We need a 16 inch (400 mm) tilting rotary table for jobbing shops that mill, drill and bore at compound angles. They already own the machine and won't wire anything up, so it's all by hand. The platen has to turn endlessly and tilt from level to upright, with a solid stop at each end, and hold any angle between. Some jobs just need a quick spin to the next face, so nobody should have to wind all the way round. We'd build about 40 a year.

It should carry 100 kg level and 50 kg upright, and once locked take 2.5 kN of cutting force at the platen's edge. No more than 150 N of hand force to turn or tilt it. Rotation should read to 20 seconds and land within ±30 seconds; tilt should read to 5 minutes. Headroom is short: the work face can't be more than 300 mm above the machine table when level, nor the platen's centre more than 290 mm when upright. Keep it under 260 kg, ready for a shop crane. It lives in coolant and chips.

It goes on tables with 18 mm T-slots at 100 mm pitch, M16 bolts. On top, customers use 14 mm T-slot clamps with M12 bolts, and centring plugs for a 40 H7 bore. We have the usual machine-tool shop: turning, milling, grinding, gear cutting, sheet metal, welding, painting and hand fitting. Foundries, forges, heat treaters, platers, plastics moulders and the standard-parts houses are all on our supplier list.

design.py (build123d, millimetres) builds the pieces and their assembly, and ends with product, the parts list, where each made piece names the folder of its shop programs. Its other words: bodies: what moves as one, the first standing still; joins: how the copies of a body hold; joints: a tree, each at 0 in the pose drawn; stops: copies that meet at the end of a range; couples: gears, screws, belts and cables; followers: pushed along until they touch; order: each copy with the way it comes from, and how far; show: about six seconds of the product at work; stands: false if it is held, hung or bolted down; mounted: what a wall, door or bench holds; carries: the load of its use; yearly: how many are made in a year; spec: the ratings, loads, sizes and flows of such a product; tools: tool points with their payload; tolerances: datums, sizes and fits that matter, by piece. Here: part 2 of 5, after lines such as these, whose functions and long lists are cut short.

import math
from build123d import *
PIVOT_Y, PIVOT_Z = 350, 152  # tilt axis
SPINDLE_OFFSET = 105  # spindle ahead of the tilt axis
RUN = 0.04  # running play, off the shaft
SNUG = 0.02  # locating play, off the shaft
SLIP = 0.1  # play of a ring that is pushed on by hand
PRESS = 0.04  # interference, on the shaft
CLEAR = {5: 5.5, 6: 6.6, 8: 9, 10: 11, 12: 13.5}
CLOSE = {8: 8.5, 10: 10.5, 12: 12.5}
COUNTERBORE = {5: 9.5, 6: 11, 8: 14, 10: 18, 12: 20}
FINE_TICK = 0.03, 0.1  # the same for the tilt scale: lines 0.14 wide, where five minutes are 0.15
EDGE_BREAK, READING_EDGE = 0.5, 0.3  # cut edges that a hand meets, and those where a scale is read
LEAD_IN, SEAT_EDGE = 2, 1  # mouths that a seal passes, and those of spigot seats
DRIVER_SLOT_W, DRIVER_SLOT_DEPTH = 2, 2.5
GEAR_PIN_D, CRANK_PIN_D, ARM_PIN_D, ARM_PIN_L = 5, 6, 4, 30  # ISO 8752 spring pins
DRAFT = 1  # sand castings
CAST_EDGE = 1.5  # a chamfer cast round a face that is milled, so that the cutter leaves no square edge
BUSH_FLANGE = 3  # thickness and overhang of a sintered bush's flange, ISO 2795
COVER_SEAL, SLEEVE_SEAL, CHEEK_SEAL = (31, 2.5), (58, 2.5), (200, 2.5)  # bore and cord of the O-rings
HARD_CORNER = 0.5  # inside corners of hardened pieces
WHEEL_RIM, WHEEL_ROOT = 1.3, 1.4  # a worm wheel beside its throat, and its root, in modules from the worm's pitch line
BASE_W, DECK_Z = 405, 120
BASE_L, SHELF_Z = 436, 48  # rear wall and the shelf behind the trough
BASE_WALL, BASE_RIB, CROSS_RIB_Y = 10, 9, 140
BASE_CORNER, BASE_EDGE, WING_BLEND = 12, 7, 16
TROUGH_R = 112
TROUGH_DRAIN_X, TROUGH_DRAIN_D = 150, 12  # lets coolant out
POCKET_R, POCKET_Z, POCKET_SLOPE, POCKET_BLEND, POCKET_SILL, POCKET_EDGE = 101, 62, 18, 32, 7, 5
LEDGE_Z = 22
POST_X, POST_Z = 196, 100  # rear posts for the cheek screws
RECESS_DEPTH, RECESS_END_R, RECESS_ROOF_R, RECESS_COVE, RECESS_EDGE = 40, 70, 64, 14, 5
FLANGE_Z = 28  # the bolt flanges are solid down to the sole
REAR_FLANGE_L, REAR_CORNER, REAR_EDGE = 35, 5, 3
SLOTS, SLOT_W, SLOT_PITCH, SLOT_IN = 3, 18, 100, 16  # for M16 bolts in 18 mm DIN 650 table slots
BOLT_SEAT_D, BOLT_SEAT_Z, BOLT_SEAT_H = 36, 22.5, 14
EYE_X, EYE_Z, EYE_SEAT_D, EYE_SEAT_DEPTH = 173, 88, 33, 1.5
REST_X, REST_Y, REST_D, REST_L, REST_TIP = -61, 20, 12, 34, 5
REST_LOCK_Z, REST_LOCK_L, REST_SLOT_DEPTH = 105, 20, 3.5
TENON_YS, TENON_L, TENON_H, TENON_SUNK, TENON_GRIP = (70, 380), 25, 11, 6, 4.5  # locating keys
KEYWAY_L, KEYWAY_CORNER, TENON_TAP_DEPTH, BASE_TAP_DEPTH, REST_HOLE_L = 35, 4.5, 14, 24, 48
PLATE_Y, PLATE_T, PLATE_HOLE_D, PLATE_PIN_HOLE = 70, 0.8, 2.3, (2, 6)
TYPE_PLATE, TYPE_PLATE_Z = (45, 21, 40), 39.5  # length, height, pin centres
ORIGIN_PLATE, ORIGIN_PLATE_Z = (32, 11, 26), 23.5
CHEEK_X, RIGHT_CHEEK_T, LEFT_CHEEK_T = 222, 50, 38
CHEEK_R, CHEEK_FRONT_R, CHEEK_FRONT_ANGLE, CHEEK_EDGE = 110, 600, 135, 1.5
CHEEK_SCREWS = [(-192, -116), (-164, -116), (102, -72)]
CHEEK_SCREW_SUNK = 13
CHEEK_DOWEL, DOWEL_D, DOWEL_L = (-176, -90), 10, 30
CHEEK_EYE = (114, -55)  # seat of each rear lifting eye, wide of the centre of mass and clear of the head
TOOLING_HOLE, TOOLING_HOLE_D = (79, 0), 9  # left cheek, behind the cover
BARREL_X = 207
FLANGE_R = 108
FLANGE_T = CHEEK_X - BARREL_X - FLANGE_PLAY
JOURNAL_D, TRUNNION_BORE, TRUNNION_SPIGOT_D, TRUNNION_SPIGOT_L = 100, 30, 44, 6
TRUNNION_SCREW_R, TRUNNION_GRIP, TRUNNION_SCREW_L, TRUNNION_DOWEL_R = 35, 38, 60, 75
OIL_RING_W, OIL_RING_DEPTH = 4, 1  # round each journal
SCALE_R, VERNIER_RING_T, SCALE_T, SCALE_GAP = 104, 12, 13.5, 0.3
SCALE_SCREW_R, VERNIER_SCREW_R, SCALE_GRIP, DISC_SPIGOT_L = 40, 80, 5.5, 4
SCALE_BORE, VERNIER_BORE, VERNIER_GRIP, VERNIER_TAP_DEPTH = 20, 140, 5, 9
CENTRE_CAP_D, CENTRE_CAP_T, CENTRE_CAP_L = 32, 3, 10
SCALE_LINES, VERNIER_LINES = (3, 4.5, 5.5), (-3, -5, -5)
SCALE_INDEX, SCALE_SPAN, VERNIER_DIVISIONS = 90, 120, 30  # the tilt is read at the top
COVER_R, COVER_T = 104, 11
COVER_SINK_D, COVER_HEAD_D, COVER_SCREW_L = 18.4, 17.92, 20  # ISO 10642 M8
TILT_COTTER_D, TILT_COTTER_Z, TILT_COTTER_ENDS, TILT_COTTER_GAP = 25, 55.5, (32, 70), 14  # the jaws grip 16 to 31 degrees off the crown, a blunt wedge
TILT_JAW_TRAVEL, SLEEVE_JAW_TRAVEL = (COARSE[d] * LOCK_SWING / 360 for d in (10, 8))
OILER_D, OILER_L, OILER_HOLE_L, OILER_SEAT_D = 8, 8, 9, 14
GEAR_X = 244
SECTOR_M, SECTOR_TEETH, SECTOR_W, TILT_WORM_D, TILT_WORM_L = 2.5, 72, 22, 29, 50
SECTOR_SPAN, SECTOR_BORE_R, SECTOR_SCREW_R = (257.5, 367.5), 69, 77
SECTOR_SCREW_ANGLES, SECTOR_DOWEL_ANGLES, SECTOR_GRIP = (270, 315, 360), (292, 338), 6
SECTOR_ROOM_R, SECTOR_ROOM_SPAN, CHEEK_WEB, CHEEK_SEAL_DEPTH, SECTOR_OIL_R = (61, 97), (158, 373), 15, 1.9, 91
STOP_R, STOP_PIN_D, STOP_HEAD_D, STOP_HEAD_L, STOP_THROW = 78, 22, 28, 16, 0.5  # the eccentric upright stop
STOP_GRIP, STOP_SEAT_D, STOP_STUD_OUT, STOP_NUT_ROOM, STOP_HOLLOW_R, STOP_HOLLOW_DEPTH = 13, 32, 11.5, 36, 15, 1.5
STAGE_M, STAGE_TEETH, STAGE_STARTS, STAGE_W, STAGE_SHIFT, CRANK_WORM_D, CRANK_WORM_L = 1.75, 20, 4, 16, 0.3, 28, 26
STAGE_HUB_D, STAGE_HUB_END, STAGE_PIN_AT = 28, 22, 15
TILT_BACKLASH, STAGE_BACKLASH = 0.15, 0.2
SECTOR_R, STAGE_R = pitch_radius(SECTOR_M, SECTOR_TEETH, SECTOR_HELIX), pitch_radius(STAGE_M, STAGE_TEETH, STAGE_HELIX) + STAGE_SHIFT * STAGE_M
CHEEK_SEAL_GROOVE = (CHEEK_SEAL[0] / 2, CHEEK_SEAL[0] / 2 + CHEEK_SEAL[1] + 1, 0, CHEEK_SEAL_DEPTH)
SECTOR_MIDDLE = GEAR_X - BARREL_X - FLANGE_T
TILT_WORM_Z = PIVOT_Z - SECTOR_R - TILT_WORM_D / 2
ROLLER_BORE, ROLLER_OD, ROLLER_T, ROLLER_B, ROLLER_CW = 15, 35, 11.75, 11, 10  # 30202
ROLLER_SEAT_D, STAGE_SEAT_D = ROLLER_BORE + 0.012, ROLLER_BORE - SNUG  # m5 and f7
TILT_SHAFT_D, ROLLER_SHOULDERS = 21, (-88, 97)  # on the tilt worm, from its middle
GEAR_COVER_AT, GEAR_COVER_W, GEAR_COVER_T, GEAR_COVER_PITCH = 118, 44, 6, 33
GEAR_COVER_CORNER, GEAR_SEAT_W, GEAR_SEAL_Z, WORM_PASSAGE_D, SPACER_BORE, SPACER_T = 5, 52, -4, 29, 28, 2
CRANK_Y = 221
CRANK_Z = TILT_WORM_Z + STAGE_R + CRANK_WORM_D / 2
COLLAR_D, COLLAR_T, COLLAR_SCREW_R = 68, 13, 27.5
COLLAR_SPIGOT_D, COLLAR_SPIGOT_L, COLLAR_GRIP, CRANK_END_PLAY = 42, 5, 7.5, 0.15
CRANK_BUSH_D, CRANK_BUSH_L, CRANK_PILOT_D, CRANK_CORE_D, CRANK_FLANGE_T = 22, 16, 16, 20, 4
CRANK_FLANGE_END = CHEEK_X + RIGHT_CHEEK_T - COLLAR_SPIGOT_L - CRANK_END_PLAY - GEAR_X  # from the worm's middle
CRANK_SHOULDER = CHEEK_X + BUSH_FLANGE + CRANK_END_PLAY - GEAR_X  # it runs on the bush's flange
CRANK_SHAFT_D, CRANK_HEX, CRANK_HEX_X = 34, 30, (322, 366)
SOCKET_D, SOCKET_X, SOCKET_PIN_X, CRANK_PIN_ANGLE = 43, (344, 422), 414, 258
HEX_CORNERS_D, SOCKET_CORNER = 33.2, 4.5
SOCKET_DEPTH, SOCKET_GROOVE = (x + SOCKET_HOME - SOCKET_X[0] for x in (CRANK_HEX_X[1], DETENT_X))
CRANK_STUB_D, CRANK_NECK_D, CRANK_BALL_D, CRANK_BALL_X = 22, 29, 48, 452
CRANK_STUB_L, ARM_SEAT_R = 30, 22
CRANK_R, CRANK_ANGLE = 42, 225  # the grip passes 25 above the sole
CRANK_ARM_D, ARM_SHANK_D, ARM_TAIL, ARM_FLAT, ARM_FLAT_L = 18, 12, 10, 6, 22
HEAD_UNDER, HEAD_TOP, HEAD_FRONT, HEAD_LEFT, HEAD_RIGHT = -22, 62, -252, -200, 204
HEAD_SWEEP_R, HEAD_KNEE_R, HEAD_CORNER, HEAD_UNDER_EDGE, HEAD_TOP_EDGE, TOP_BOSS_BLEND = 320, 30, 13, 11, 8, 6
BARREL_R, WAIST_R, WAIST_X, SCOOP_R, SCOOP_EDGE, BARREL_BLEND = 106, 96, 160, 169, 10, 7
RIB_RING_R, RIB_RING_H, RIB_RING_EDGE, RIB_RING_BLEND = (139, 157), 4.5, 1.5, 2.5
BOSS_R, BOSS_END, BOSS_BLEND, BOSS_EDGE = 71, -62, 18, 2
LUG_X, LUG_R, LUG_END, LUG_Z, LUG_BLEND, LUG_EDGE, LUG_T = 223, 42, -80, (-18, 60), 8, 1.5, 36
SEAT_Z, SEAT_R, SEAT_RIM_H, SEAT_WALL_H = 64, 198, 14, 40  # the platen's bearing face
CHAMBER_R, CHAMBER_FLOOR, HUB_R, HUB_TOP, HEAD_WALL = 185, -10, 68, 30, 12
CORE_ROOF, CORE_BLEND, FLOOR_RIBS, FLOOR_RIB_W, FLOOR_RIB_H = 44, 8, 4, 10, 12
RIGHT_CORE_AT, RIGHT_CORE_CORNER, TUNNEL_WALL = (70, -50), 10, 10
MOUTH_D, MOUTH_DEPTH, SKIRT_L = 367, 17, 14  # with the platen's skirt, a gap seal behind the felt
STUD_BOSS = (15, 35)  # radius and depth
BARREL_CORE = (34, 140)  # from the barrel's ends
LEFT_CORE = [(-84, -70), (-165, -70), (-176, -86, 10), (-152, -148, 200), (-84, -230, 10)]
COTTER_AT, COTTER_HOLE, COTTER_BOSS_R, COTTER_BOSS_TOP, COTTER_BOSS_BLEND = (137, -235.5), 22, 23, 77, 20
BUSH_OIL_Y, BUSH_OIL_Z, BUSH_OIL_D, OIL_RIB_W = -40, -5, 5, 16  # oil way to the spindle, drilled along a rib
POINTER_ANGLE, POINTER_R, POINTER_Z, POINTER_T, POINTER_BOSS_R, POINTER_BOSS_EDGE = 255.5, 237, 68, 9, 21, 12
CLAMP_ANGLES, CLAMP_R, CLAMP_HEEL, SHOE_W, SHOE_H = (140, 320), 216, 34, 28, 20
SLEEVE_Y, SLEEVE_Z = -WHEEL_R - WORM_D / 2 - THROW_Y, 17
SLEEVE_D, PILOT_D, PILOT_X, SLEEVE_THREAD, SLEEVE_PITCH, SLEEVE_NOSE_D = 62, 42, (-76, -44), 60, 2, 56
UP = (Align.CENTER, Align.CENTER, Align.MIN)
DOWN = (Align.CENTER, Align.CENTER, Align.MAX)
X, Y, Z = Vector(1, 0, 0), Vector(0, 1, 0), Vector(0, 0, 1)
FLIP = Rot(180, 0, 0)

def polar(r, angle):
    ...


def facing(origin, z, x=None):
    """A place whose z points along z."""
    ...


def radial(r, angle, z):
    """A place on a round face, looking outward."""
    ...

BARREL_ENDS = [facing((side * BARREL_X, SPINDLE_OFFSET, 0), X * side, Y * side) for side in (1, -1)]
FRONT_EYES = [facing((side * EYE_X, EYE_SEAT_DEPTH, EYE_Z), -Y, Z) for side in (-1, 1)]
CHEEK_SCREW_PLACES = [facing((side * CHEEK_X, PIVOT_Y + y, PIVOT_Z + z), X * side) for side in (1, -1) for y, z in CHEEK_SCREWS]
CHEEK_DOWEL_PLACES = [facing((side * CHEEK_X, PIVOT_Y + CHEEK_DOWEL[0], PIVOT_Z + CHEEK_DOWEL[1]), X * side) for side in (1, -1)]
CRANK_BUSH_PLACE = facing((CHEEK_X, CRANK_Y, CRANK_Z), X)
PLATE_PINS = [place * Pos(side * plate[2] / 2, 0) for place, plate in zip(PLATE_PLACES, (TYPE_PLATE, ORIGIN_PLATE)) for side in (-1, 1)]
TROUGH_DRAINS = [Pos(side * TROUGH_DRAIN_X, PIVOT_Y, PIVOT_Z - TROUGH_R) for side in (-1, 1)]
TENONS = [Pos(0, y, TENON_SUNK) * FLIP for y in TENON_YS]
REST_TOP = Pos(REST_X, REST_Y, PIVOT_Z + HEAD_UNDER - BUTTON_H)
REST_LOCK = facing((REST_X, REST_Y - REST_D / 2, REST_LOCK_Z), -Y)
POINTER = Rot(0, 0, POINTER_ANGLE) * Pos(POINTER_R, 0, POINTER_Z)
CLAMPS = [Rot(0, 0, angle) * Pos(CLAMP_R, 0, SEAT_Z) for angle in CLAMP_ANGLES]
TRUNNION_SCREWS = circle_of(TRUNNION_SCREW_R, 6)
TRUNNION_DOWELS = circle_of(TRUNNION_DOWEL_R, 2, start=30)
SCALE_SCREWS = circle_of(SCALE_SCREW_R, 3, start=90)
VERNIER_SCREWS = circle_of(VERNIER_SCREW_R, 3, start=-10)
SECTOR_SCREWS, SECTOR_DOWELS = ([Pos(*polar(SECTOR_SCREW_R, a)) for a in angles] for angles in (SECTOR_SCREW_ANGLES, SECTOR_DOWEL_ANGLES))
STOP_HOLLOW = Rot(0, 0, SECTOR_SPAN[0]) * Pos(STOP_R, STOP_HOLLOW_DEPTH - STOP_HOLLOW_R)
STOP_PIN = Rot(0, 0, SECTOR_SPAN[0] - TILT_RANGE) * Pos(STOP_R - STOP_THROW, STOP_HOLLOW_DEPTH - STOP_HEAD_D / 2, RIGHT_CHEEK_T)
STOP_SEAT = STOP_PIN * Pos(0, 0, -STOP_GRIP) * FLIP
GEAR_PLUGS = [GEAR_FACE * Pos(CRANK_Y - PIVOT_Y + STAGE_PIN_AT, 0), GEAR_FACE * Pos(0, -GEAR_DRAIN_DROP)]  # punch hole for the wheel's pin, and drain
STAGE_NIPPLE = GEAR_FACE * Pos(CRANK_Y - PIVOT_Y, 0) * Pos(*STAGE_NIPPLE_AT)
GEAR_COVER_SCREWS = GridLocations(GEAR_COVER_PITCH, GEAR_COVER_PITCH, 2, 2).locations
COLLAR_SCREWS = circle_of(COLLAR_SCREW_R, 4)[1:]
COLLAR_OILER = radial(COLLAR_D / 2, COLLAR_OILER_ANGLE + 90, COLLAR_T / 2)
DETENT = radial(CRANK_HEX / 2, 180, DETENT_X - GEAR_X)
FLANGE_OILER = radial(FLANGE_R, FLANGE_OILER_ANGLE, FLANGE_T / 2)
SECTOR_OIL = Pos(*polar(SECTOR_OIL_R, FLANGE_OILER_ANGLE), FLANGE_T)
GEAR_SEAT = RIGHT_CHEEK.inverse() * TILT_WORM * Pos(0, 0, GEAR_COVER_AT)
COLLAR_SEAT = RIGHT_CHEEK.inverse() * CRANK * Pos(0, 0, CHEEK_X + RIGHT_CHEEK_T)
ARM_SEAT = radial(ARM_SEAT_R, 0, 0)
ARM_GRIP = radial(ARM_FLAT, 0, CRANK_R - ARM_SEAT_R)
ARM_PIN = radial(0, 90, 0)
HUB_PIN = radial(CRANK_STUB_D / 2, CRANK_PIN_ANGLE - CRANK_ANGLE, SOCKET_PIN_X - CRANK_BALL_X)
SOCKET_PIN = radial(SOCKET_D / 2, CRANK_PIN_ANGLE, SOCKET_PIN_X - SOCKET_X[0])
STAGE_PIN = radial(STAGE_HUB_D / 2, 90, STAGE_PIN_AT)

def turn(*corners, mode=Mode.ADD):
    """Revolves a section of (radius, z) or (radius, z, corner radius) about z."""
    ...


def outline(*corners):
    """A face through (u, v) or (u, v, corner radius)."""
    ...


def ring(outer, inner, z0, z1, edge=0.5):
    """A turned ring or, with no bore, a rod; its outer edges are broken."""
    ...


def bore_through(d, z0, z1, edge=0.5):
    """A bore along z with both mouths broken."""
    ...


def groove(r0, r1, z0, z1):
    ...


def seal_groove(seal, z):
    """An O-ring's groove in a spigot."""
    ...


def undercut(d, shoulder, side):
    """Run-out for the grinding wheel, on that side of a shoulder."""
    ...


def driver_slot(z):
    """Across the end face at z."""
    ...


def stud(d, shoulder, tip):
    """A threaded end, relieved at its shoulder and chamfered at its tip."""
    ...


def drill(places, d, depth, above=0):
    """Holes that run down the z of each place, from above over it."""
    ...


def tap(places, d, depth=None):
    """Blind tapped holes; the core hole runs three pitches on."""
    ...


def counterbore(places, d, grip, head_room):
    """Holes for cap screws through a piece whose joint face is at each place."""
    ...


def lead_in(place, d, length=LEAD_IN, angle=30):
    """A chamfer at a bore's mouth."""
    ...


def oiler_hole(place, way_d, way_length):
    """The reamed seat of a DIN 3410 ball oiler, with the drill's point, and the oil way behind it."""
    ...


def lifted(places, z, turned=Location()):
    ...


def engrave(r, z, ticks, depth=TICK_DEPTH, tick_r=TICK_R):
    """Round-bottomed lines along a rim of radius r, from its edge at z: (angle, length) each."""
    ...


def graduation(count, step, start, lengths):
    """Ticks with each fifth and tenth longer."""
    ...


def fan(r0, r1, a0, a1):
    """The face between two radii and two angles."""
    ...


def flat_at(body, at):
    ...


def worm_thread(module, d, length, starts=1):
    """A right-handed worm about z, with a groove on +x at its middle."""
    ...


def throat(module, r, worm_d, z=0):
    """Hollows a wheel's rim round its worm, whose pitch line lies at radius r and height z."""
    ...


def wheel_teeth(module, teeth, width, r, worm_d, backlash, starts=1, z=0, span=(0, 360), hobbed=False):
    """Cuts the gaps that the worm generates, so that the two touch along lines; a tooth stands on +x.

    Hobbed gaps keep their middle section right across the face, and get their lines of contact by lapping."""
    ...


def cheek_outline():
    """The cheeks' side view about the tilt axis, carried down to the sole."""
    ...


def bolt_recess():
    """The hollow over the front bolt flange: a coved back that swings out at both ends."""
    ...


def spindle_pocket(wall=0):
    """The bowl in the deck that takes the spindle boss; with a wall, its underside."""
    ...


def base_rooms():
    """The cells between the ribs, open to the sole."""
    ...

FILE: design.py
def base_casting(stock=0):
    """The base as cast, with stock on the sole and on the cheeks' seats."""
    reach = CHEEK_X + RIGHT_CHEEK_T
    with BuildPart(mode=Mode.PRIVATE) as base:
        extrude(Pos(0, PIVOT_Y, PIVOT_Z) * (Plane.YZ * cheek_outline()), reach, both=True)  # the wings follow the cheeks
        split(bisect_by=Plane.XY.offset(DECK_Z), keep=Keep.BOTTOM)
        Box(BASE_W, BASE_L, DECK_Z, align=(Align.CENTER, Align.MIN, Align.MIN))
        fillet(base.edges().filter_by(Axis.Z).group_by(Axis.Y)[0], BASE_CORNER)
        fillet(base.edges().filter_by(GeomType.CIRCLE).filter_by_position(Axis.X, -CHEEK_X, CHEEK_X).group_by(Axis.Y)[-1], WING_BLEND)
        fillet(base.edges().group_by(Axis.Z)[-1].filter_by_position(Axis.Y, -1, CRANK_Y), BASE_EDGE)
        # ledges and upright seats for the cheeks
        with Locations(*[(side * reach, PIVOT_Y, LEDGE_Z) for side in (-1, 1)]):
            Box(2 * RIGHT_CHEEK_T, 2 * PIVOT_Y, DECK_Z, align=UP, mode=Mode.SUBTRACT)
        split(bisect_by=Plane.YZ.offset(-CHEEK_X - LEFT_CHEEK_T))
        # the rear is cut down for the upright platen
        for half, y, z in ((reach, PIVOT_Y, POST_Z), (POST_X, PIVOT_Y, SHELF_Z), (SLOT_PITCH + BOLT_SEAT_D, BASE_L - REAR_FLANGE_L, FLANGE_Z)):
            extrude(Plane.XZ.offset(-y) * outline((-half, z, REAR_CORNER), (half, z, REAR_CORNER), (half, PIVOT_Z), (-half, PIVOT_Z)), 2 * CHEEK_R, Y, mode=Mode.SUBTRACT)
        extrude(outline((-POST_X, BASE_L, REAR_CORNER), (POST_X, BASE_L, REAR_CORNER), (POST_X, 2 * BASE_L), (-POST_X, 2 * BASE_L)), DECK_Z, Z, mode=Mode.SUBTRACT)
        # trough for the barrel, bowl for the spindle boss
        with Locations((0, PIVOT_Y, PIVOT_Z)):
            Cylinder(TROUGH_R, 2 * reach, rotation=(0, -90, 0), mode=Mode.SUBTRACT)
        fillet(base.edges().filter_by(Axis.X).filter_by_position(Axis.Z, POST_Z - 1, POST_Z + 1), REAR_EDGE)
        add(spindle_pocket(), mode=Mode.SUBTRACT)
        fillet(base.edges(Select.NEW).filter_by_position(Axis.Z, 0, DECK_Z - 1), POCKET_SILL)
        deck = base.faces().sort_by(Axis.Z)[-1].edges().filter_by_position(Axis.X, -EYE_X, EYE_X)
        fillet(deck.filter_by_position(Axis.Y, RECESS_DEPTH, PIVOT_Y), POCKET_EDGE)
        add(bolt_recess(), mode=Mode.SUBTRACT)
        fillet(base.faces().sort_by(Axis.Y)[0].inner_wires()[0].edges(), RECESS_EDGE)
        add(base_rooms(), mode=Mode.SUBTRACT)
        chamfer(base.faces().sort_by(Axis.Z)[0].edges(), CAST_EDGE)
        for side in (-1, 1):
            ledge, on_seat = flat_at(base, (side * GEAR_X, CRANK_Y, LEDGE_Z)), (side * CHEEK_X, CRANK_Y, CRANK_Z)
            chamfer(flat_at(base, on_seat).edges().sort_by(Axis.Z)[1:], CAST_EDGE)
            if stock:
                for face in (flat_at(base, on_seat), ledge):
                    extrude(face, stock)
        if stock:
            extrude(base.faces().sort_by(Axis.Z)[0], stock)
    return base.part


def make_base():
    with BuildPart() as base:
        add(base_casting())
        # bolt slots with their spot faces
        for width, z, height in ((BOLT_SEAT_D, BOLT_SEAT_Z, BOLT_SEAT_H), (SLOT_W, -1, FLANGE_Z)):
            with BuildSketch(Plane.XY.offset(z)):
                with Locations((0, BASE_L / 2)), GridLocations(SLOT_PITCH, BASE_L, SLOTS, 2):
                    SlotCenterToCenter(2 * SLOT_IN, width, rotation=90)
            extrude(amount=height, mode=Mode.SUBTRACT)
            chamfer(base.edges(Select.NEW), EDGE_BREAK)
        drill(FRONT_EYES, EYE_SEAT_D, 0, 3)
        chamfer(base.edges(Select.NEW), EDGE_BREAK)
        tap(FRONT_EYES + CHEEK_SCREW_PLACES, 12, BASE_TAP_DEPTH)
        for eye in FRONT_EYES:
            lead_in(eye, 12, SEAT_EDGE, 45)
        drill(CHEEK_DOWEL_PLACES, DOWEL_D, DOWEL_L / 2)
        drill([CRANK_BUSH_PLACE], CRANK_BUSH_D, CRANK_BUSH_L)
        drill([REST_TOP], REST_D, REST_HOLE_L)
        drill([REST_LOCK], 8, REST_D / 2, REST_Y)
        with BuildSketch():
            with Locations(*[(0, y) for y in TENON_YS]):
                RectangleRounded(SLOT_W, KEYWAY_L, KEYWAY_CORNER)
        extrude(amount=TENON_SUNK, mode=Mode.SUBTRACT)
        tap(TENONS, 6, TENON_TAP_DEPTH)
        drill(PLATE_PINS, *PLATE_PIN_HOLE)
        drill(TROUGH_DRAINS, TROUGH_DRAIN_D, 2 * BASE_WALL, 1)
    return base.part


def make_rest_pin():
    with BuildPart() as pin:
        ring(REST_D, 0, -REST_L, 0, 1)
        with BuildSketch(Plane.YZ):  # round-bottomed driver slot, to set it from the recess
            with Locations((0, -REST_L)):
                SlotOverall(2 * REST_SLOT_DEPTH, DRIVER_SLOT_W, rotation=90)
        extrude(amount=REST_D, both=True, mode=Mode.SUBTRACT)
    return pin.part


def make_locating_key():
    """Tenon for an 18 H8 table slot, DIN 650."""
    with BuildPart() as key:
        Box(SLOT_W - SNUG, TENON_L, TENON_H, align=UP)
        chamfer(key.edges().group_by(Axis.Z)[-1], 0.5)
        counterbore([Pos()], 6, TENON_GRIP, TENON_H)
        fillet(key.edges().sort_by_distance((0, COUNTERBORE[6] / 2, TENON_GRIP))[0], HARD_CORNER)
    return key.part


def name_plate(length, height, pins):
    with BuildPart() as plate:
        with BuildSketch():
            RectangleRounded(length, height, height / 11)
            with GridLocations(pins, 0, 2, 1):
                Circle(PLATE_HOLE_D / 2, mode=Mode.SUBTRACT)
        extrude(amount=PLATE_T)
    return plate.part


def make_type_plate():
    return name_plate(*TYPE_PLATE)


def make_origin_plate():
    return name_plate(*ORIGIN_PLATE)


# ---- Cheeks, trunnions and tilt scale
def cheek_oiler(z):
    return radial(CHEEK_R - 1, 90, z)


def cheek_eye(z):
    return facing((*CHEEK_EYE, z), X, Y)


def cheek_casting(thickness, stock=0):
    """A cheek as cast, parted at its outer face, with stock on both faces; z runs outward from the inner one."""
    with BuildPart(mode=Mode.PRIVATE) as body:
        extrude(Pos(0, 0, -stock) * cheek_outline(), thickness + 2 * stock, Z)
        split(bisect_by=Plane.ZX.offset(LEDGE_Z - PIVOT_Z - 3))
        draft(body.faces().filter_by(Axis.Z, reverse=True), Plane.XY.offset(thickness / 2), -DRAFT)
    return body.part


def sector_room(stock=0):
    """The cast recess in the right cheek, round its bearing."""
    with BuildPart(mode=Mode.PRIVATE) as recess:
        with BuildSketch(Plane.XY.offset(-stock)):
            with BuildLine(mode=Mode.PRIVATE):
                path = CenterArc((0, 0), sum(SECTOR_ROOM_R) / 2, SECTOR_ROOM_SPAN[0], SECTOR_ROOM_SPAN[1] - SECTOR_ROOM_SPAN[0])
            SlotArc(path, SECTOR_ROOM_R[1] - SECTOR_ROOM_R[0])
        extrude(amount=stock + RIGHT_CHEEK_T - CHEEK_WEB)
        draft(recess.faces().filter_by(Axis.Z, reverse=True), Plane.XY, 1.5 * DRAFT)
        fillet(recess.edges().group_by(Axis.Z)[-1], 3)
    return recess.part


def cotter_bore(z):
    return facing((0, TILT_COTTER_Z, z), X)


def cheek(thickness):
    """What both cheeks share."""
    with BuildPart(mode=Mode.PRIVATE) as body:
        add(cheek_casting(thickness))
        sides = body.faces().filter_by(Axis.Z).sort_by(Axis.Z)
        fillet([edge for side in (sides[0], sides[-1]) for edge in side.outer_wire().edges().filter_by(Axis.X, reverse=True)], CHEEK_EDGE)
        split(bisect_by=Plane.ZX.offset(LEDGE_Z - PIVOT_Z))
        bore_through(JOURNAL_D, 0, thickness, SEAT_EDGE)
        groove(0, JOURNAL_D / 2 + OIL_RING_DEPTH, (thickness - OIL_RING_W) / 2, (thickness + OIL_RING_W) / 2)
        counterbore([Pos(*at) for at in CHEEK_SCREWS], 12, thickness - CHEEK_SCREW_SUNK, CHEEK_SCREW_SUNK)
        drill([Pos(*CHEEK_DOWEL)], DOWEL_D, 0, thickness)
        drill([cotter_bore(thickness / 2)], TILT_COTTER_D, TILT_COTTER_ENDS[0] + TILT_JAW_TRAVEL, CHEEK_R)
        drill([cheek_oiler(thickness / 2)], OILER_SEAT_D, 1, 2)
        oiler_hole(cheek_oiler(thickness / 2), 5, CHEEK_R - TILT_COTTER_Z)
        drill([cheek_eye(thickness / 2)], EYE_SEAT_D, 0, 6)
        tap([cheek_eye(thickness / 2)], 12, BASE_TAP_DEPTH)
    return body.part


def make_left_cheek():
    with BuildPart() as left:
        mirror(cheek(LEFT_CHEEK_T), Plane.XY)
        drill([Pos(*TOOLING_HOLE)], TOOLING_HOLE_D, LEFT_CHEEK_T)
    return left.part


def stage_room():
    """The floor of the right cheek's room for the intermediate wheel; the base's ledge closes it."""
    r = STAGE_R + WHEEL_RIM * STAGE_M
    with BuildSketch(Plane.XY.offset(round(GEAR_X - CHEEK_X + r + 1)), mode=Mode.PRIVATE) as floor:
        with Locations((CRANK_Y - PIVOT_Y + STAGE_HUB_END + 2, TILT_WORM_Z - PIVOT_Z + r + 3)):
            RectangleRounded(STAGE_HUB_END + STAGE_W + 2, 3 * r, 7, align=Align.MAX)
    return floor.sketch


def make_right_cheek():
    """It houses both worm stages of the tilt gear in grease, and is bedded on the base in liquid gasket."""
    with BuildPart() as right:
        add(cheek(RIGHT_CHEEK_T))
        add(sector_room(), mode=Mode.SUBTRACT)
        groove(*CHEEK_SEAL_GROOVE)  # its O-ring bears on the trunnion's flange and keeps coolant out
        extrude(stage_room(), RIGHT_CHEEK_T, -Z, mode=Mode.SUBTRACT)
        # bearing bore and cover seat
        drill([GEAR_SEAT], ROLLER_OD, GEAR_COVER_AT - ROLLER_SHOULDERS[0] + ROLLER_T)
        drill([GEAR_SEAT], WORM_PASSAGE_D, GEAR_COVER_AT + PIVOT_Y - CRANK_Y)
        with Locations(GEAR_SEAT):
            Box(GEAR_SEAT_W, 2 * RIGHT_CHEEK_T, 20, align=UP, mode=Mode.SUBTRACT)
        lead_in(GEAR_SEAT, ROLLER_OD)
        tap([GEAR_SEAT * at for at in GEAR_COVER_SCREWS], 5)
        drill([COLLAR_SEAT], COLLAR_SPIGOT_D, RIGHT_CHEEK_T)
        lead_in(COLLAR_SEAT, COLLAR_SPIGOT_D, SEAT_EDGE)
        tap([COLLAR_SEAT * at for at in COLLAR_SCREWS], 5)
        tap(lifted(VERNIER_SCREWS, RIGHT_CHEEK_T), 6, VERNIER_TAP_DEPTH)
        drill([STOP_PIN], STOP_PIN_D, CHEEK_WEB)
        drill([STOP_SEAT], STOP_SEAT_D, 0, STOP_HEAD_L)
        drill(GEAR_PLUGS, 8, RIGHT_CHEEK_T / 2)
        drill([STAGE_NIPPLE], 6, CHEEK_WEB)
    return right.part


def stop_pin_blank():
    with BuildPart(mode=Mode.PRIVATE) as blank:
        ring(STOP_HEAD_D + 4 * STOP_THROW, 0, -STOP_GRIP - STOP_HEAD_L, -STOP_GRIP, 0.3)
        ring(STOP_PIN_D - SNUG, 0, -STOP_GRIP - 1, -2)
        stud(16, -2, STOP_STUD_OUT)
        undercut(STOP_PIN_D, -STOP_GRIP, 1)
    return blank.part


def make_stop_pin():
    """The sector's hollowed end meets its eccentric head. With the scale off it is turned until the platen stands square, and its nut locks it."""
    with BuildPart() as pin:
        add(stop_pin_blank())
        with Locations((STOP_THROW, 0)):
            Cylinder(STOP_HEAD_D / 2, 2 * RIGHT_CHEEK_T, mode=Mode.INTERSECT)
        driver_slot(STOP_STUD_OUT)
    return pin.part


def trunnion(length):
    """Flange and journal; z runs outward from the barrel's end."""
    end, r = CHEEK_X - BARREL_X + length, (JOURNAL_D - RUN) / 2
    spigot = (TRUNNION_SPIGOT_D - SNUG) / 2
    with BuildPart(mode=Mode.PRIVATE) as body:
        turn((0, -TRUNNION_SPIGOT_L), (spigot - 1, -TRUNNION_SPIGOT_L), (spigot, 1 - TRUNNION_SPIGOT_L), (spigot, 0), (FLANGE_R - 0.5, 0), (FLANGE_R, 0.5),
             (FLANGE_R, FLANGE_T - 0.5), (FLANGE_R - 0.5, FLANGE_T), (r, FLANGE_T), (r, end - 1), (r - 1, end), (0, end))
        undercut(JOURNAL_D, FLANGE_T, 1)
        bore_through(TRUNNION_BORE, -TRUNNION_SPIGOT_L, end)
        counterbore(TRUNNION_SCREWS, 12, TRUNNION_GRIP, end)
        drill(TRUNNION_DOWELS, DOWEL_D, 0, FLANGE_T)
        tap(lifted(SCALE_SCREWS, end), 8)
    return body.part


def make_left_trunnion():
    with BuildPart() as left:
        add(trunnion(LEFT_CHEEK_T + SCALE_GAP))
    return left.part


def make_right_trunnion():
    with BuildPart() as right:
        add(trunnion(RIGHT_CHEEK_T + VERNIER_RING_T + SCALE_GAP))
        counterbore(lifted(SECTOR_SCREWS, FLANGE_T, FLIP), 8, SECTOR_GRIP, FLANGE_T)  # the barrel covers their heads
        drill(SECTOR_DOWELS, 8, 0, FLANGE_T)
        oiler_hole(FLANGE_OILER, 3, FLANGE_R - SECTOR_OIL_R + 3)  # oil way to the sector
        drill([SECTOR_OIL], 4, FLANGE_T / 2 + 2)
    return right.part


def end_disc(r, thickness, edge):
    """A disc on a trunnion's end, centred in its bore."""
    spigot = (TRUNNION_BORE - RUN) / 2
    turn((0, -DISC_SPIGOT_L), (spigot - 0.5, -DISC_SPIGOT_L), (spigot, 0.5 - DISC_SPIGOT_L), (spigot, 0), (r - READING_EDGE, 0), (r, READING_EDGE), (r, thickness, edge), (0, thickness))


def make_tilt_scale():
    with BuildPart() as scale_disc:
        end_disc(SCALE_R, SCALE_T, 1)
        bore_through(SCALE_BORE, -DISC_SPIGOT_L, SCALE_T)
        counterbore(SCALE_SCREWS, 8, SCALE_GRIP, SCALE_T)
        engrave(SCALE_R, 0, graduation(SCALE_SPAN + 1, 1, SCALE_INDEX, SCALE_LINES), *FINE_TICK)
    return scale_disc.part


def make_centre_cap():
    """Closes the scale's bore."""
    with BuildPart() as cap:
        ring(SCALE_BORE + PRESS, 0, -CENTRE_CAP_L, 1)
        ring(CENTRE_CAP_D, 0, 0, CENTRE_CAP_T, 1)
    return cap.part


def make_trunnion_cover():
    with BuildPart() as cover:
        end_disc(COVER_R, COVER_T, 2)
        with Locations(*lifted(SCALE_SCREWS, COVER_T)):
            CounterSinkHole(CLEAR[8] / 2, COVER_SINK_D / 2, counter_sink_angle=90)
    return cover.part


def make_tilt_vernier():
    """Thirty divisions over 29 degrees read two minutes."""
    with BuildPart() as vernier:
        ring(2 * SCALE_R, VERNIER_BORE, 0, VERNIER_RING_T, READING_EDGE)
        counterbore(VERNIER_SCREWS, 6, VERNIER_GRIP, VERNIER_RING_T)
        drill([STOP_PIN], STOP_NUT_ROOM, RIGHT_CHEEK_T)
        engrave(SCALE_R, VERNIER_RING_T, graduation(VERNIER_DIVISIONS + 1, 1 - 1 / VERNIER_DIVISIONS, SCALE_INDEX, VERNIER_LINES), *FINE_TICK)
    return vernier.part


def cotter(d, bore, z0, z1, shaft_d, shaft_at):
    """One jaw of a tangent clamp; the shaft that it grips crosses on +x, at z = 0."""
    with BuildPart() as jaw:
        ring(d - 0.1, bore, z0, z1)
        with Locations((shaft_at, 0, 0)):
            Cylinder((shaft_d - RUN) / 2, d, rotation=(90, 0, 0), mode=Mode.SUBTRACT)
    return jaw.part


def make_tilt_cotter():
    return cotter(TILT_COTTER_D, CLOSE[10], TILT_COTTER_GAP, TILT_COTTER_ENDS[1], JOURNAL_D, TILT_COTTER_Z)


def make_tapped_tilt_cotter():
    return cotter(TILT_COTTER_D, 10, -TILT_COTTER_ENDS[0], -TILT_COTTER_GAP, JOURNAL_D, TILT_COTTER_Z)


# ---- Tilt gear and crank
def sector_blank():
    neck, rim, z0, z1 = SECTOR_R - 2 * SECTOR_M, SECTOR_R + WHEEL_RIM * SECTOR_M, SECTOR_MIDDLE - SECTOR_W / 2, SECTOR_MIDDLE + SECTOR_W / 2
    with BuildPart(mode=Mode.PRIVATE) as blank:
        turn((SECTOR_BORE_R, 0), (neck, 0), (neck, z0), (rim, z0), (rim, z1), (SECTOR_BORE_R, z1))
        throat(SECTOR_M, SECTOR_R, TILT_WORM_D, SECTOR_MIDDLE)
    return blank.part


def make_tilt_sector():
    """Throated; it stands out from the right trunnion's flange into the cheek, and its bore leaves room to lift it over the worm."""
    z1 = SECTOR_MIDDLE + SECTOR_W / 2
    with BuildPart() as sector:
        add(sector_blank())
        extrude(fan(SECTOR_BORE_R / 2, FLANGE_R, *SECTOR_SPAN), z1, Z, mode=Mode.INTERSECT)
        wheel_teeth(SECTOR_M, SECTOR_TEETH, SECTOR_W, SECTOR_R, TILT_WORM_D, TILT_BACKLASH, z=SECTOR_MIDDLE, span=SECTOR_SPAN)
        drill([STOP_HOLLOW], 2 * STOP_HOLLOW_R, 0, z1)
        tap(lifted(SECTOR_SCREWS, 0, FLIP), 8)
        drill(SECTOR_DOWELS, 8, 0, z1)
    return sector.part


def make_tilt_worm():
    """Second stage: it holds the head by itself."""
    wheel, (front, rear) = CRANK_Y - PIVOT_Y, ROLLER_SHOULDERS
    with BuildPart() as shaft:
        ring(STAGE_SEAT_D, 0, wheel - STAGE_W / 2, 0)
        ring(ROLLER_SEAT_D, 0, front - ROLLER_B, rear + ROLLER_B)
        ring(TILT_SHAFT_D, 0, front, rear)
        undercut(ROLLER_BORE, front, -1)
        undercut(ROLLER_BORE, rear, 1)
        drill([Pos(0, 0, wheel) * STAGE_PIN], GEAR_PIN_D, STAGE_HUB_D)
        add(worm_thread(SECTOR_M, TILT_WORM_D, TILT_WORM_L))
    return shaft.part


def intermediate_blank():
    with BuildPart(mode=Mode.PRIVATE) as blank:
        Cylinder(STAGE_R + WHEEL_RIM * STAGE_M, STAGE_W)
        throat(STAGE_M, STAGE_R, CRANK_WORM_D)
        ring(STAGE_HUB_D, 0, 0, STAGE_HUB_END)
        Hole(ROLLER_BORE / 2)
    return blank.part


def make_intermediate_wheel():
    """First stage, throated, and pinned to the tilt worm."""
    with BuildPart() as wheel:
        add(intermediate_blank())
        wheel_teeth(STAGE_M, STAGE_TEETH, STAGE_W, STAGE_R, CRANK_WORM_D, STAGE_BACKLASH, STAGE_STARTS)
        drill([STAGE_PIN], GEAR_PIN_D, STAGE_HUB_D + 1, 1)
    return wheel.part


def make_input_worm_shaft():
    """Four-start worm, thrust flange, journal and driving hexagon; z = 0 is the worm's middle."""
    inner, flange = CHEEK_X - GEAR_X, CRANK_FLANGE_END
    hex_from, hex_to = (x - GEAR_X for x in CRANK_HEX_X)
    with BuildPart() as shaft:
        ring(CRANK_PILOT_D - RUN, 0, inner + BUSH_FLANGE - CRANK_BUSH_L, 0)
        ring(CRANK_CORE_D, 0, CRANK_SHOULDER, flange, 0.3)
        ring(COLLAR_SPIGOT_D - 3, 0, flange - CRANK_FLANGE_T, flange, 0.3)
        ring(CRANK_SHAFT_D - RUN, 0, flange - 1, hex_from - 1.5, 1)
        ring(CRANK_HEX - 1, 0, flange, hex_to - 5)
        ring(HEX_CORNERS_D, 0, hex_from, hex_to, (HEX_CORNERS_D - CRANK_HEX + 1) / 2)
        with BuildSketch(Plane.XY.offset(hex_from)):
            Circle(CRANK_SHAFT_D)
            RegularPolygon(CRANK_HEX / 2, 6, major_radius=False, rotation=30, mode=Mode.SUBTRACT)
        extrude(amount=hex_to - hex_from, mode=Mode.SUBTRACT)
        undercut(CRANK_PILOT_D, CRANK_SHOULDER, -1)
        undercut(CRANK_SHAFT_D, flange, 1)
        drill([DETENT], 6, CRANK_HEX)
        add(worm_thread(STAGE_M, CRANK_WORM_D, CRANK_WORM_L, STAGE_STARTS))
        roots = shaft.edges().filter_by(GeomType.CIRCLE).filter_by(lambda edge: abs(edge.radius - CRANK_CORE_D / 2) < 0.01)
        fillet(roots.sort_by(Axis.Z)[1:], HARD_CORNER)
    return shaft.part


def make_shaft_collar():
    with BuildPart() as collar:
        ring(COLLAR_D, 0, 0, COLLAR_T, 1)
        ring(COLLAR_SPIGOT_D - RUN, 0, -COLLAR_SPIGOT_L, 1)
        bore_through(CRANK_SHAFT_D, -COLLAR_SPIGOT_L, COLLAR_T)
        counterbore(COLLAR_SCREWS, 5, COLLAR_GRIP, COLLAR_T)
        oiler_hole(COLLAR_OILER, 3, COLLAR_D / 2)
    return collar.part


def make_bearing_spacer():
    """Ground at assembly to leave the taper rollers 0 to 0.05 of end play."""
    with BuildPart() as spacer:
        Cylinder(ROLLER_OD / 2 - SLIP, SPACER_T, align=UP)
        Hole(SPACER_BORE / 2)
    return spacer.part


def make_bearing_cover():
    """Holds the tilt worm's bearings and seals their bore."""
    spigot = ROLLER_SHOULDERS[1] + ROLLER_T + SPACER_T - GEAR_COVER_AT
    with BuildPart() as cover:
        with BuildSketch():
            RectangleRounded(GEAR_COVER_W, GEAR_COVER_W, GEAR_COVER_CORNER)
        extrude(amount=GEAR_COVER_T)
        ring(ROLLER_OD - RUN, 0, spigot, 1)
        seal_groove(COVER_SEAL, GEAR_SEAL_Z)
        drill(GEAR_COVER_SCREWS, CLEAR[5], 0, GEAR_COVER_T)
        drill([Pos(0, 0, GEAR_COVER_T)], 6, GEAR_COVER_T - spigot)  # for the grease nipple
    return cover.part


def socket_hexagon():
    with BuildSketch(mode=Mode.PRIVATE) as section:
        RegularPolygon(CRANK_HEX / 2 + 0.1, 6, major_radius=False, rotation=30)
        fillet(section.vertices(), SOCKET_CORNER)
    return section.sketch

def make_crank_socket():
    """It pushes onto the hexagon, until the detent drops into its groove."""
    length, flat = SOCKET_X[1] - SOCKET_X[0], CRANK_HEX / 2
    with BuildPart() as socket:
        ring(SOCKET_D, 0, 0, length, 1)
        bore_through(CRANK_STUB_D, 0, length)
        extrude(socket_hexagon(), SOCKET_DEPTH, Z, mode=Mode.SUBTRACT)
        lead_in(FLIP, CRANK_HEX, 2.5)
        turn((flat, SOCKET_GROOVE - 1.5), (flat + 1, SOCKET_GROOVE - 0.5), (flat + 1, SOCKET_GROOVE + 0.5), (flat, SOCKET_GROOVE + 1.5), mode=Mode.SUBTRACT)
        drill([SOCKET_PIN], CRANK_PIN_D, SOCKET_D)
    return socket.part


def make_crank_hub():
    """z = 0 is the ball's centre, and the arm leaves along x."""
    shoulder = SOCKET_X[1] - CRANK_BALL_X
    with BuildPart() as hub:
        Sphere(CRANK_BALL_D / 2, rotation=(0, 0, 180))
        ring(CRANK_NECK_D, 0, shoulder, 0)
        ring(CRANK_STUB_D - RUN, 0, shoulder - CRANK_STUB_L, 0)
        drill([HUB_PIN], CRANK_PIN_D, CRANK_STUB_D)
        drill([ARM_SEAT], CRANK_ARM_D + 2, 0, 3)
        drill([ARM_SEAT], ARM_SHANK_D, ARM_SEAT_R + ARM_TAIL + 2)
        drill([ARM_PIN], ARM_PIN_D, CRANK_BALL_D, CRANK_BALL_D)
    return hub.part


def make_crank_arm():
    """Pinned in the hub, with a flat for the revolving grip; z = 0 is its shoulder."""
    with BuildPart() as arm:
        ring(CRANK_ARM_D, 0, 0, CRANK_R - ARM_SEAT_R + ARM_FLAT_L / 2, 1)
        ring(ARM_SHANK_D - RUN, 0, -ARM_SEAT_R - ARM_TAIL, 1)
        with Locations(ARM_GRIP):
            Box(ARM_FLAT_L, CRANK_ARM_D, CRANK_ARM_D, align=UP, mode=Mode.SUBTRACT)
        drill([ARM_GRIP], 8, CRANK_ARM_D)
        drill([ARM_SEAT.inverse() * ARM_PIN], ARM_PIN_D, ARM_SHANK_D, ARM_SHANK_D)
    return arm.part


# ---- Head
def head_drum():
    """The flat body: swept on the left, square round the worm tunnel, swelling at the sleeve clamp and under the pointer."""
    sweep_x = HEAD_LEFT + HEAD_SWEEP_R
    knee = (sweep_x - math.sqrt(HEAD_SWEEP_R**2 - HEAD_FRONT**2), HEAD_FRONT)
    with BuildPart(mode=Mode.PRIVATE) as drum:
        with BuildSketch(Plane.XY.offset(HEAD_UNDER)) as plan:
            with BuildLine():
                TangentArc((HEAD_LEFT, 0), knee, tangent=(0, -1))
                Polyline(knee, (HEAD_RIGHT, HEAD_FRONT), (HEAD_RIGHT, SPINDLE_OFFSET), (HEAD_LEFT, SPINDLE_OFFSET), (HEAD_LEFT, 0))
            make_face()
            fillet(plan.vertices().sort_by_distance((*knee, 0))[0], HEAD_KNEE_R)
            fillet(plan.vertices().sort_by_distance((HEAD_RIGHT, HEAD_FRONT, 0))[0], HEAD_CORNER)
            with Locations(COTTER_AT):
                Circle(COTTER_BOSS_R)
            fillet(plan.vertices().sort_by_distance((*COTTER_AT, 0))[:2], COTTER_BOSS_BLEND)
        extrude(amount=HEAD_TOP - HEAD_UNDER)
        for level, radius in ((0, HEAD_UNDER_EDGE), (-1, HEAD_TOP_EDGE)):
            fillet(drum.edges().group_by(Axis.Z)[level].sort_by(Axis.Y)[:-1], radius)
        for at, r, top, edge in ((COTTER_AT, COTTER_BOSS_R - 0.5, COTTER_BOSS_TOP, HEAD_TOP_EDGE), (polar(POINTER_R, POINTER_ANGLE), POINTER_BOSS_R, POINTER_Z, POINTER_BOSS_EDGE)):
            with BuildPart(mode=Mode.PRIVATE) as boss:
                turn((0, SLEEVE_Z), (r, SLEEVE_Z), (r, top, edge), (0, top))
            add(Location((*at, 0), 90) * boss.part)
            fillet(drum.edges(Select.NEW), TOP_BOSS_BLEND)
    return drum.part


def head_barrel():
    """Waisted in the middle, and scooped out round the spindle; its ends and top are faced later."""
    end, bend = LUG_X, (BARREL_R + WAIST_R) / 2
    with BuildPart(mode=Mode.PRIVATE) as barrel:
        with BuildSketch(Pos(0, SPINDLE_OFFSET)):
            with BuildLine():
                ThreePointArc((-WAIST_X / 2, bend), (0, WAIST_R), (WAIST_X / 2, bend))
                for side in (-1, 1):
                    TangentArc((side * WAIST_X, BARREL_R), (side * WAIST_X / 2, bend), tangent=(-side, 0))
                Polyline((WAIST_X, BARREL_R), (end, BARREL_R), (end, 0), (-end, 0), (-end, BARREL_R), (-WAIST_X, BARREL_R))
            make_face()
        revolve(axis=Axis((0, SPINDLE_OFFSET, 0), X))
        Cylinder(SCOOP_R, 4 * BARREL_R, rotation=(0, 0, -90), mode=Mode.SUBTRACT)
        fillet(barrel.faces().sort_by_distance((0, SCOOP_R, 0))[0].edges(), SCOOP_EDGE)
    return barrel.part


def head_chamber(stock):
    """Room for the worm wheel; it runs out into the corners of drum and barrel."""
    (core_x, core_y), wall_x, tunnel_y = RIGHT_CORE_AT, HEAD_RIGHT - HEAD_WALL, SLEEVE_Y + SLEEVE_D / 2 + TUNNEL_WALL
    right_core = [(core_x, tunnel_y), (wall_x, tunnel_y, RIGHT_CORE_CORNER), (wall_x, core_y, RIGHT_CORE_CORNER), (core_x, core_y)]
    with BuildPart(mode=Mode.PRIVATE) as corners:
        with Locations(*BARREL_ENDS):
            with Locations((0, 0, -BARREL_CORE[0])):
                Cone(WAIST_R - HEAD_WALL + 8, BARREL_R - HEAD_WALL + 2, BARREL_CORE[1] - BARREL_CORE[0], align=DOWN)
        fillet(corners.edges().filter_by(GeomType.CIRCLE), CORE_BLEND)
        split(bisect_by=Plane.XY.offset(CORE_ROOF), keep=Keep.BOTTOM)
        with Locations((0, 0, CHAMBER_FLOOR)):
            Cylinder(SCOOP_R + HEAD_WALL, BARREL_R, align=DOWN, rotation=(0, 0, -90), mode=Mode.SUBTRACT)
    with BuildPart(mode=Mode.PRIVATE) as chamber:
        turn((HUB_R, CHAMBER_FLOOR, CORE_BLEND), (CHAMBER_R, CHAMBER_FLOOR, CORE_BLEND / 2), (CHAMBER_R, SEAT_Z - MOUTH_DEPTH), (MOUTH_D / 2 - stock, SEAT_Z - MOUTH_DEPTH),
             (MOUTH_D / 2 - stock, SEAT_Z + stock), (0, SEAT_Z + stock), (0, HUB_TOP + stock), (HUB_R, HUB_TOP + stock))
        add(corners.part)
        for core in (right_core, LEFT_CORE):
            extrude(Pos(0, 0, CHAMBER_FLOOR) * outline(*core), CORE_ROOF - CHAMBER_FLOOR, Z)
        with Locations((0, 0, CHAMBER_FLOOR)), PolarLocations(-HEAD_FRONT / 2, FLOOR_RIBS, 180 / FLOOR_RIBS):  # ribs tie the hub to the walls
            Box(-HEAD_FRONT, FLOOR_RIB_W, 2 * FLOOR_RIB_H, mode=Mode.SUBTRACT)
        with Locations((HEAD_RIGHT / 2, BUSH_OIL_Y, CHAMBER_FLOOR)):  # carries the spindle's oil way
            Box(HEAD_RIGHT, OIL_RIB_W, 2 * FLOOR_RIB_H, mode=Mode.SUBTRACT)
        with Locations(*CLAMPS):  # bosses keep the clamp studs' holes blind
            Cylinder(*STUD_BOSS, align=DOWN, mode=Mode.SUBTRACT)
    return chamber.part


def head_casting(stock=0):
    """The head before its bores and holes, with stock on the faces that are machined."""
    top = SEAT_Z + stock
    with BuildPart(mode=Mode.PRIVATE) as lug:  # facing for the knurled rings
        with BuildSketch(Plane.YZ.offset(LUG_X)) as facing_pad:
            with Locations((SLEEVE_Y, SLEEVE_Z)):
                Circle(LUG_R)
                Rectangle(LUG_END - SLEEVE_Y, 2 * LUG_R, align=(Align.MIN, Align.CENTER))
            with Locations((0, sum(LUG_Z) / 2)):
                Rectangle(-2 * HEAD_FRONT, LUG_Z[1] - LUG_Z[0], mode=Mode.INTERSECT)
            fillet(facing_pad.vertices(), LUG_BLEND)
        extrude(amount=-LUG_T)
        fillet(lug.edges().group_by(Axis.X)[-1], LUG_EDGE)
    with BuildPart(mode=Mode.PRIVATE) as pads:  # for the clamps
        with BuildSketch(Plane.XY.offset(SEAT_Z)):
            for angle in CLAMP_ANGLES:
                SlotCenterPoint(polar(SEAT_R, angle), polar(CLAMP_R + CLAMP_HEEL - SHOE_W / 2, angle), SHOE_W + 4)
        extrude(amount=-HEAD_WALL)
        chamfer(pads.edges().group_by(Axis.Z)[-1], CAST_EDGE)
        if stock:
            extrude(pads.faces().group_by(Axis.Z)[-1], stock)
    with BuildPart(mode=Mode.PRIVATE) as head:
        drum = head_drum()
        add([drum, lug.part])
        fillet(new_edges(drum, lug.part, combined=head.part), LUG_BLEND)
        with Locations((0, 0, HEAD_UNDER)):
            Cylinder(SCOOP_R + 8, HEAD_TOP - HEAD_UNDER, align=UP)
        drum, barrel = head.part, head_barrel()
        add(barrel)
        fillet(new_edges(drum, barrel, combined=head.part), BARREL_BLEND)
        with Locations(*lifted(BARREL_ENDS, stock)):  # faced ends and top
            Box(2.5 * BARREL_R, 2.5 * BARREL_R, BARREL_R, align=UP, mode=Mode.SUBTRACT)
        with Locations((0, SPINDLE_OFFSET, top)):
            Box(2 * LUG_X, 2.5 * BARREL_R, BARREL_R, align=UP, mode=Mode.SUBTRACT)
        # the platen's seat, the raised ring and the spindle boss
        turn((0, SEAT_Z - SEAT_WALL_H), (SEAT_R - 2, SEAT_Z - SEAT_WALL_H), (SEAT_R, SEAT_Z - SEAT_RIM_H), (SEAT_R, top), (0, top))
        (inner, outer), crest, foot = RIB_RING_R, HEAD_UNDER - RIB_RING_H, RIB_RING_BLEND + 1
        turn((inner - foot, HEAD_UNDER + 1), (inner - foot, HEAD_UNDER), (inner - 1, HEAD_UNDER, RIB_RING_BLEND), (inner, crest, RIB_RING_EDGE),
             (outer, crest, RIB_RING_EDGE), (outer + 1, HEAD_UNDER, RIB_RING_BLEND), (outer + foot, HEAD_UNDER), (outer + foot, HEAD_UNDER + 1))
        turn((0, BOSS_END), (BOSS_R, BOSS_END, BOSS_EDGE), (BOSS_R + 1, HEAD_UNDER, BOSS_BLEND), (BOSS_R + 2 * BOSS_BLEND, HEAD_UNDER), (BOSS_R + 2 * BOSS_BLEND, 0), (0, 0))
        add(lug.part)
        add(pads.part)
        add(head_chamber(stock), mode=Mode.SUBTRACT)
        if stock:
            for at in ((0, 0, BOSS_END), (LUG_X, SLEEVE_Y, SLEEVE_Z), POINTER.position):
                extrude(flat_at(head, at), stock)
    return head.part
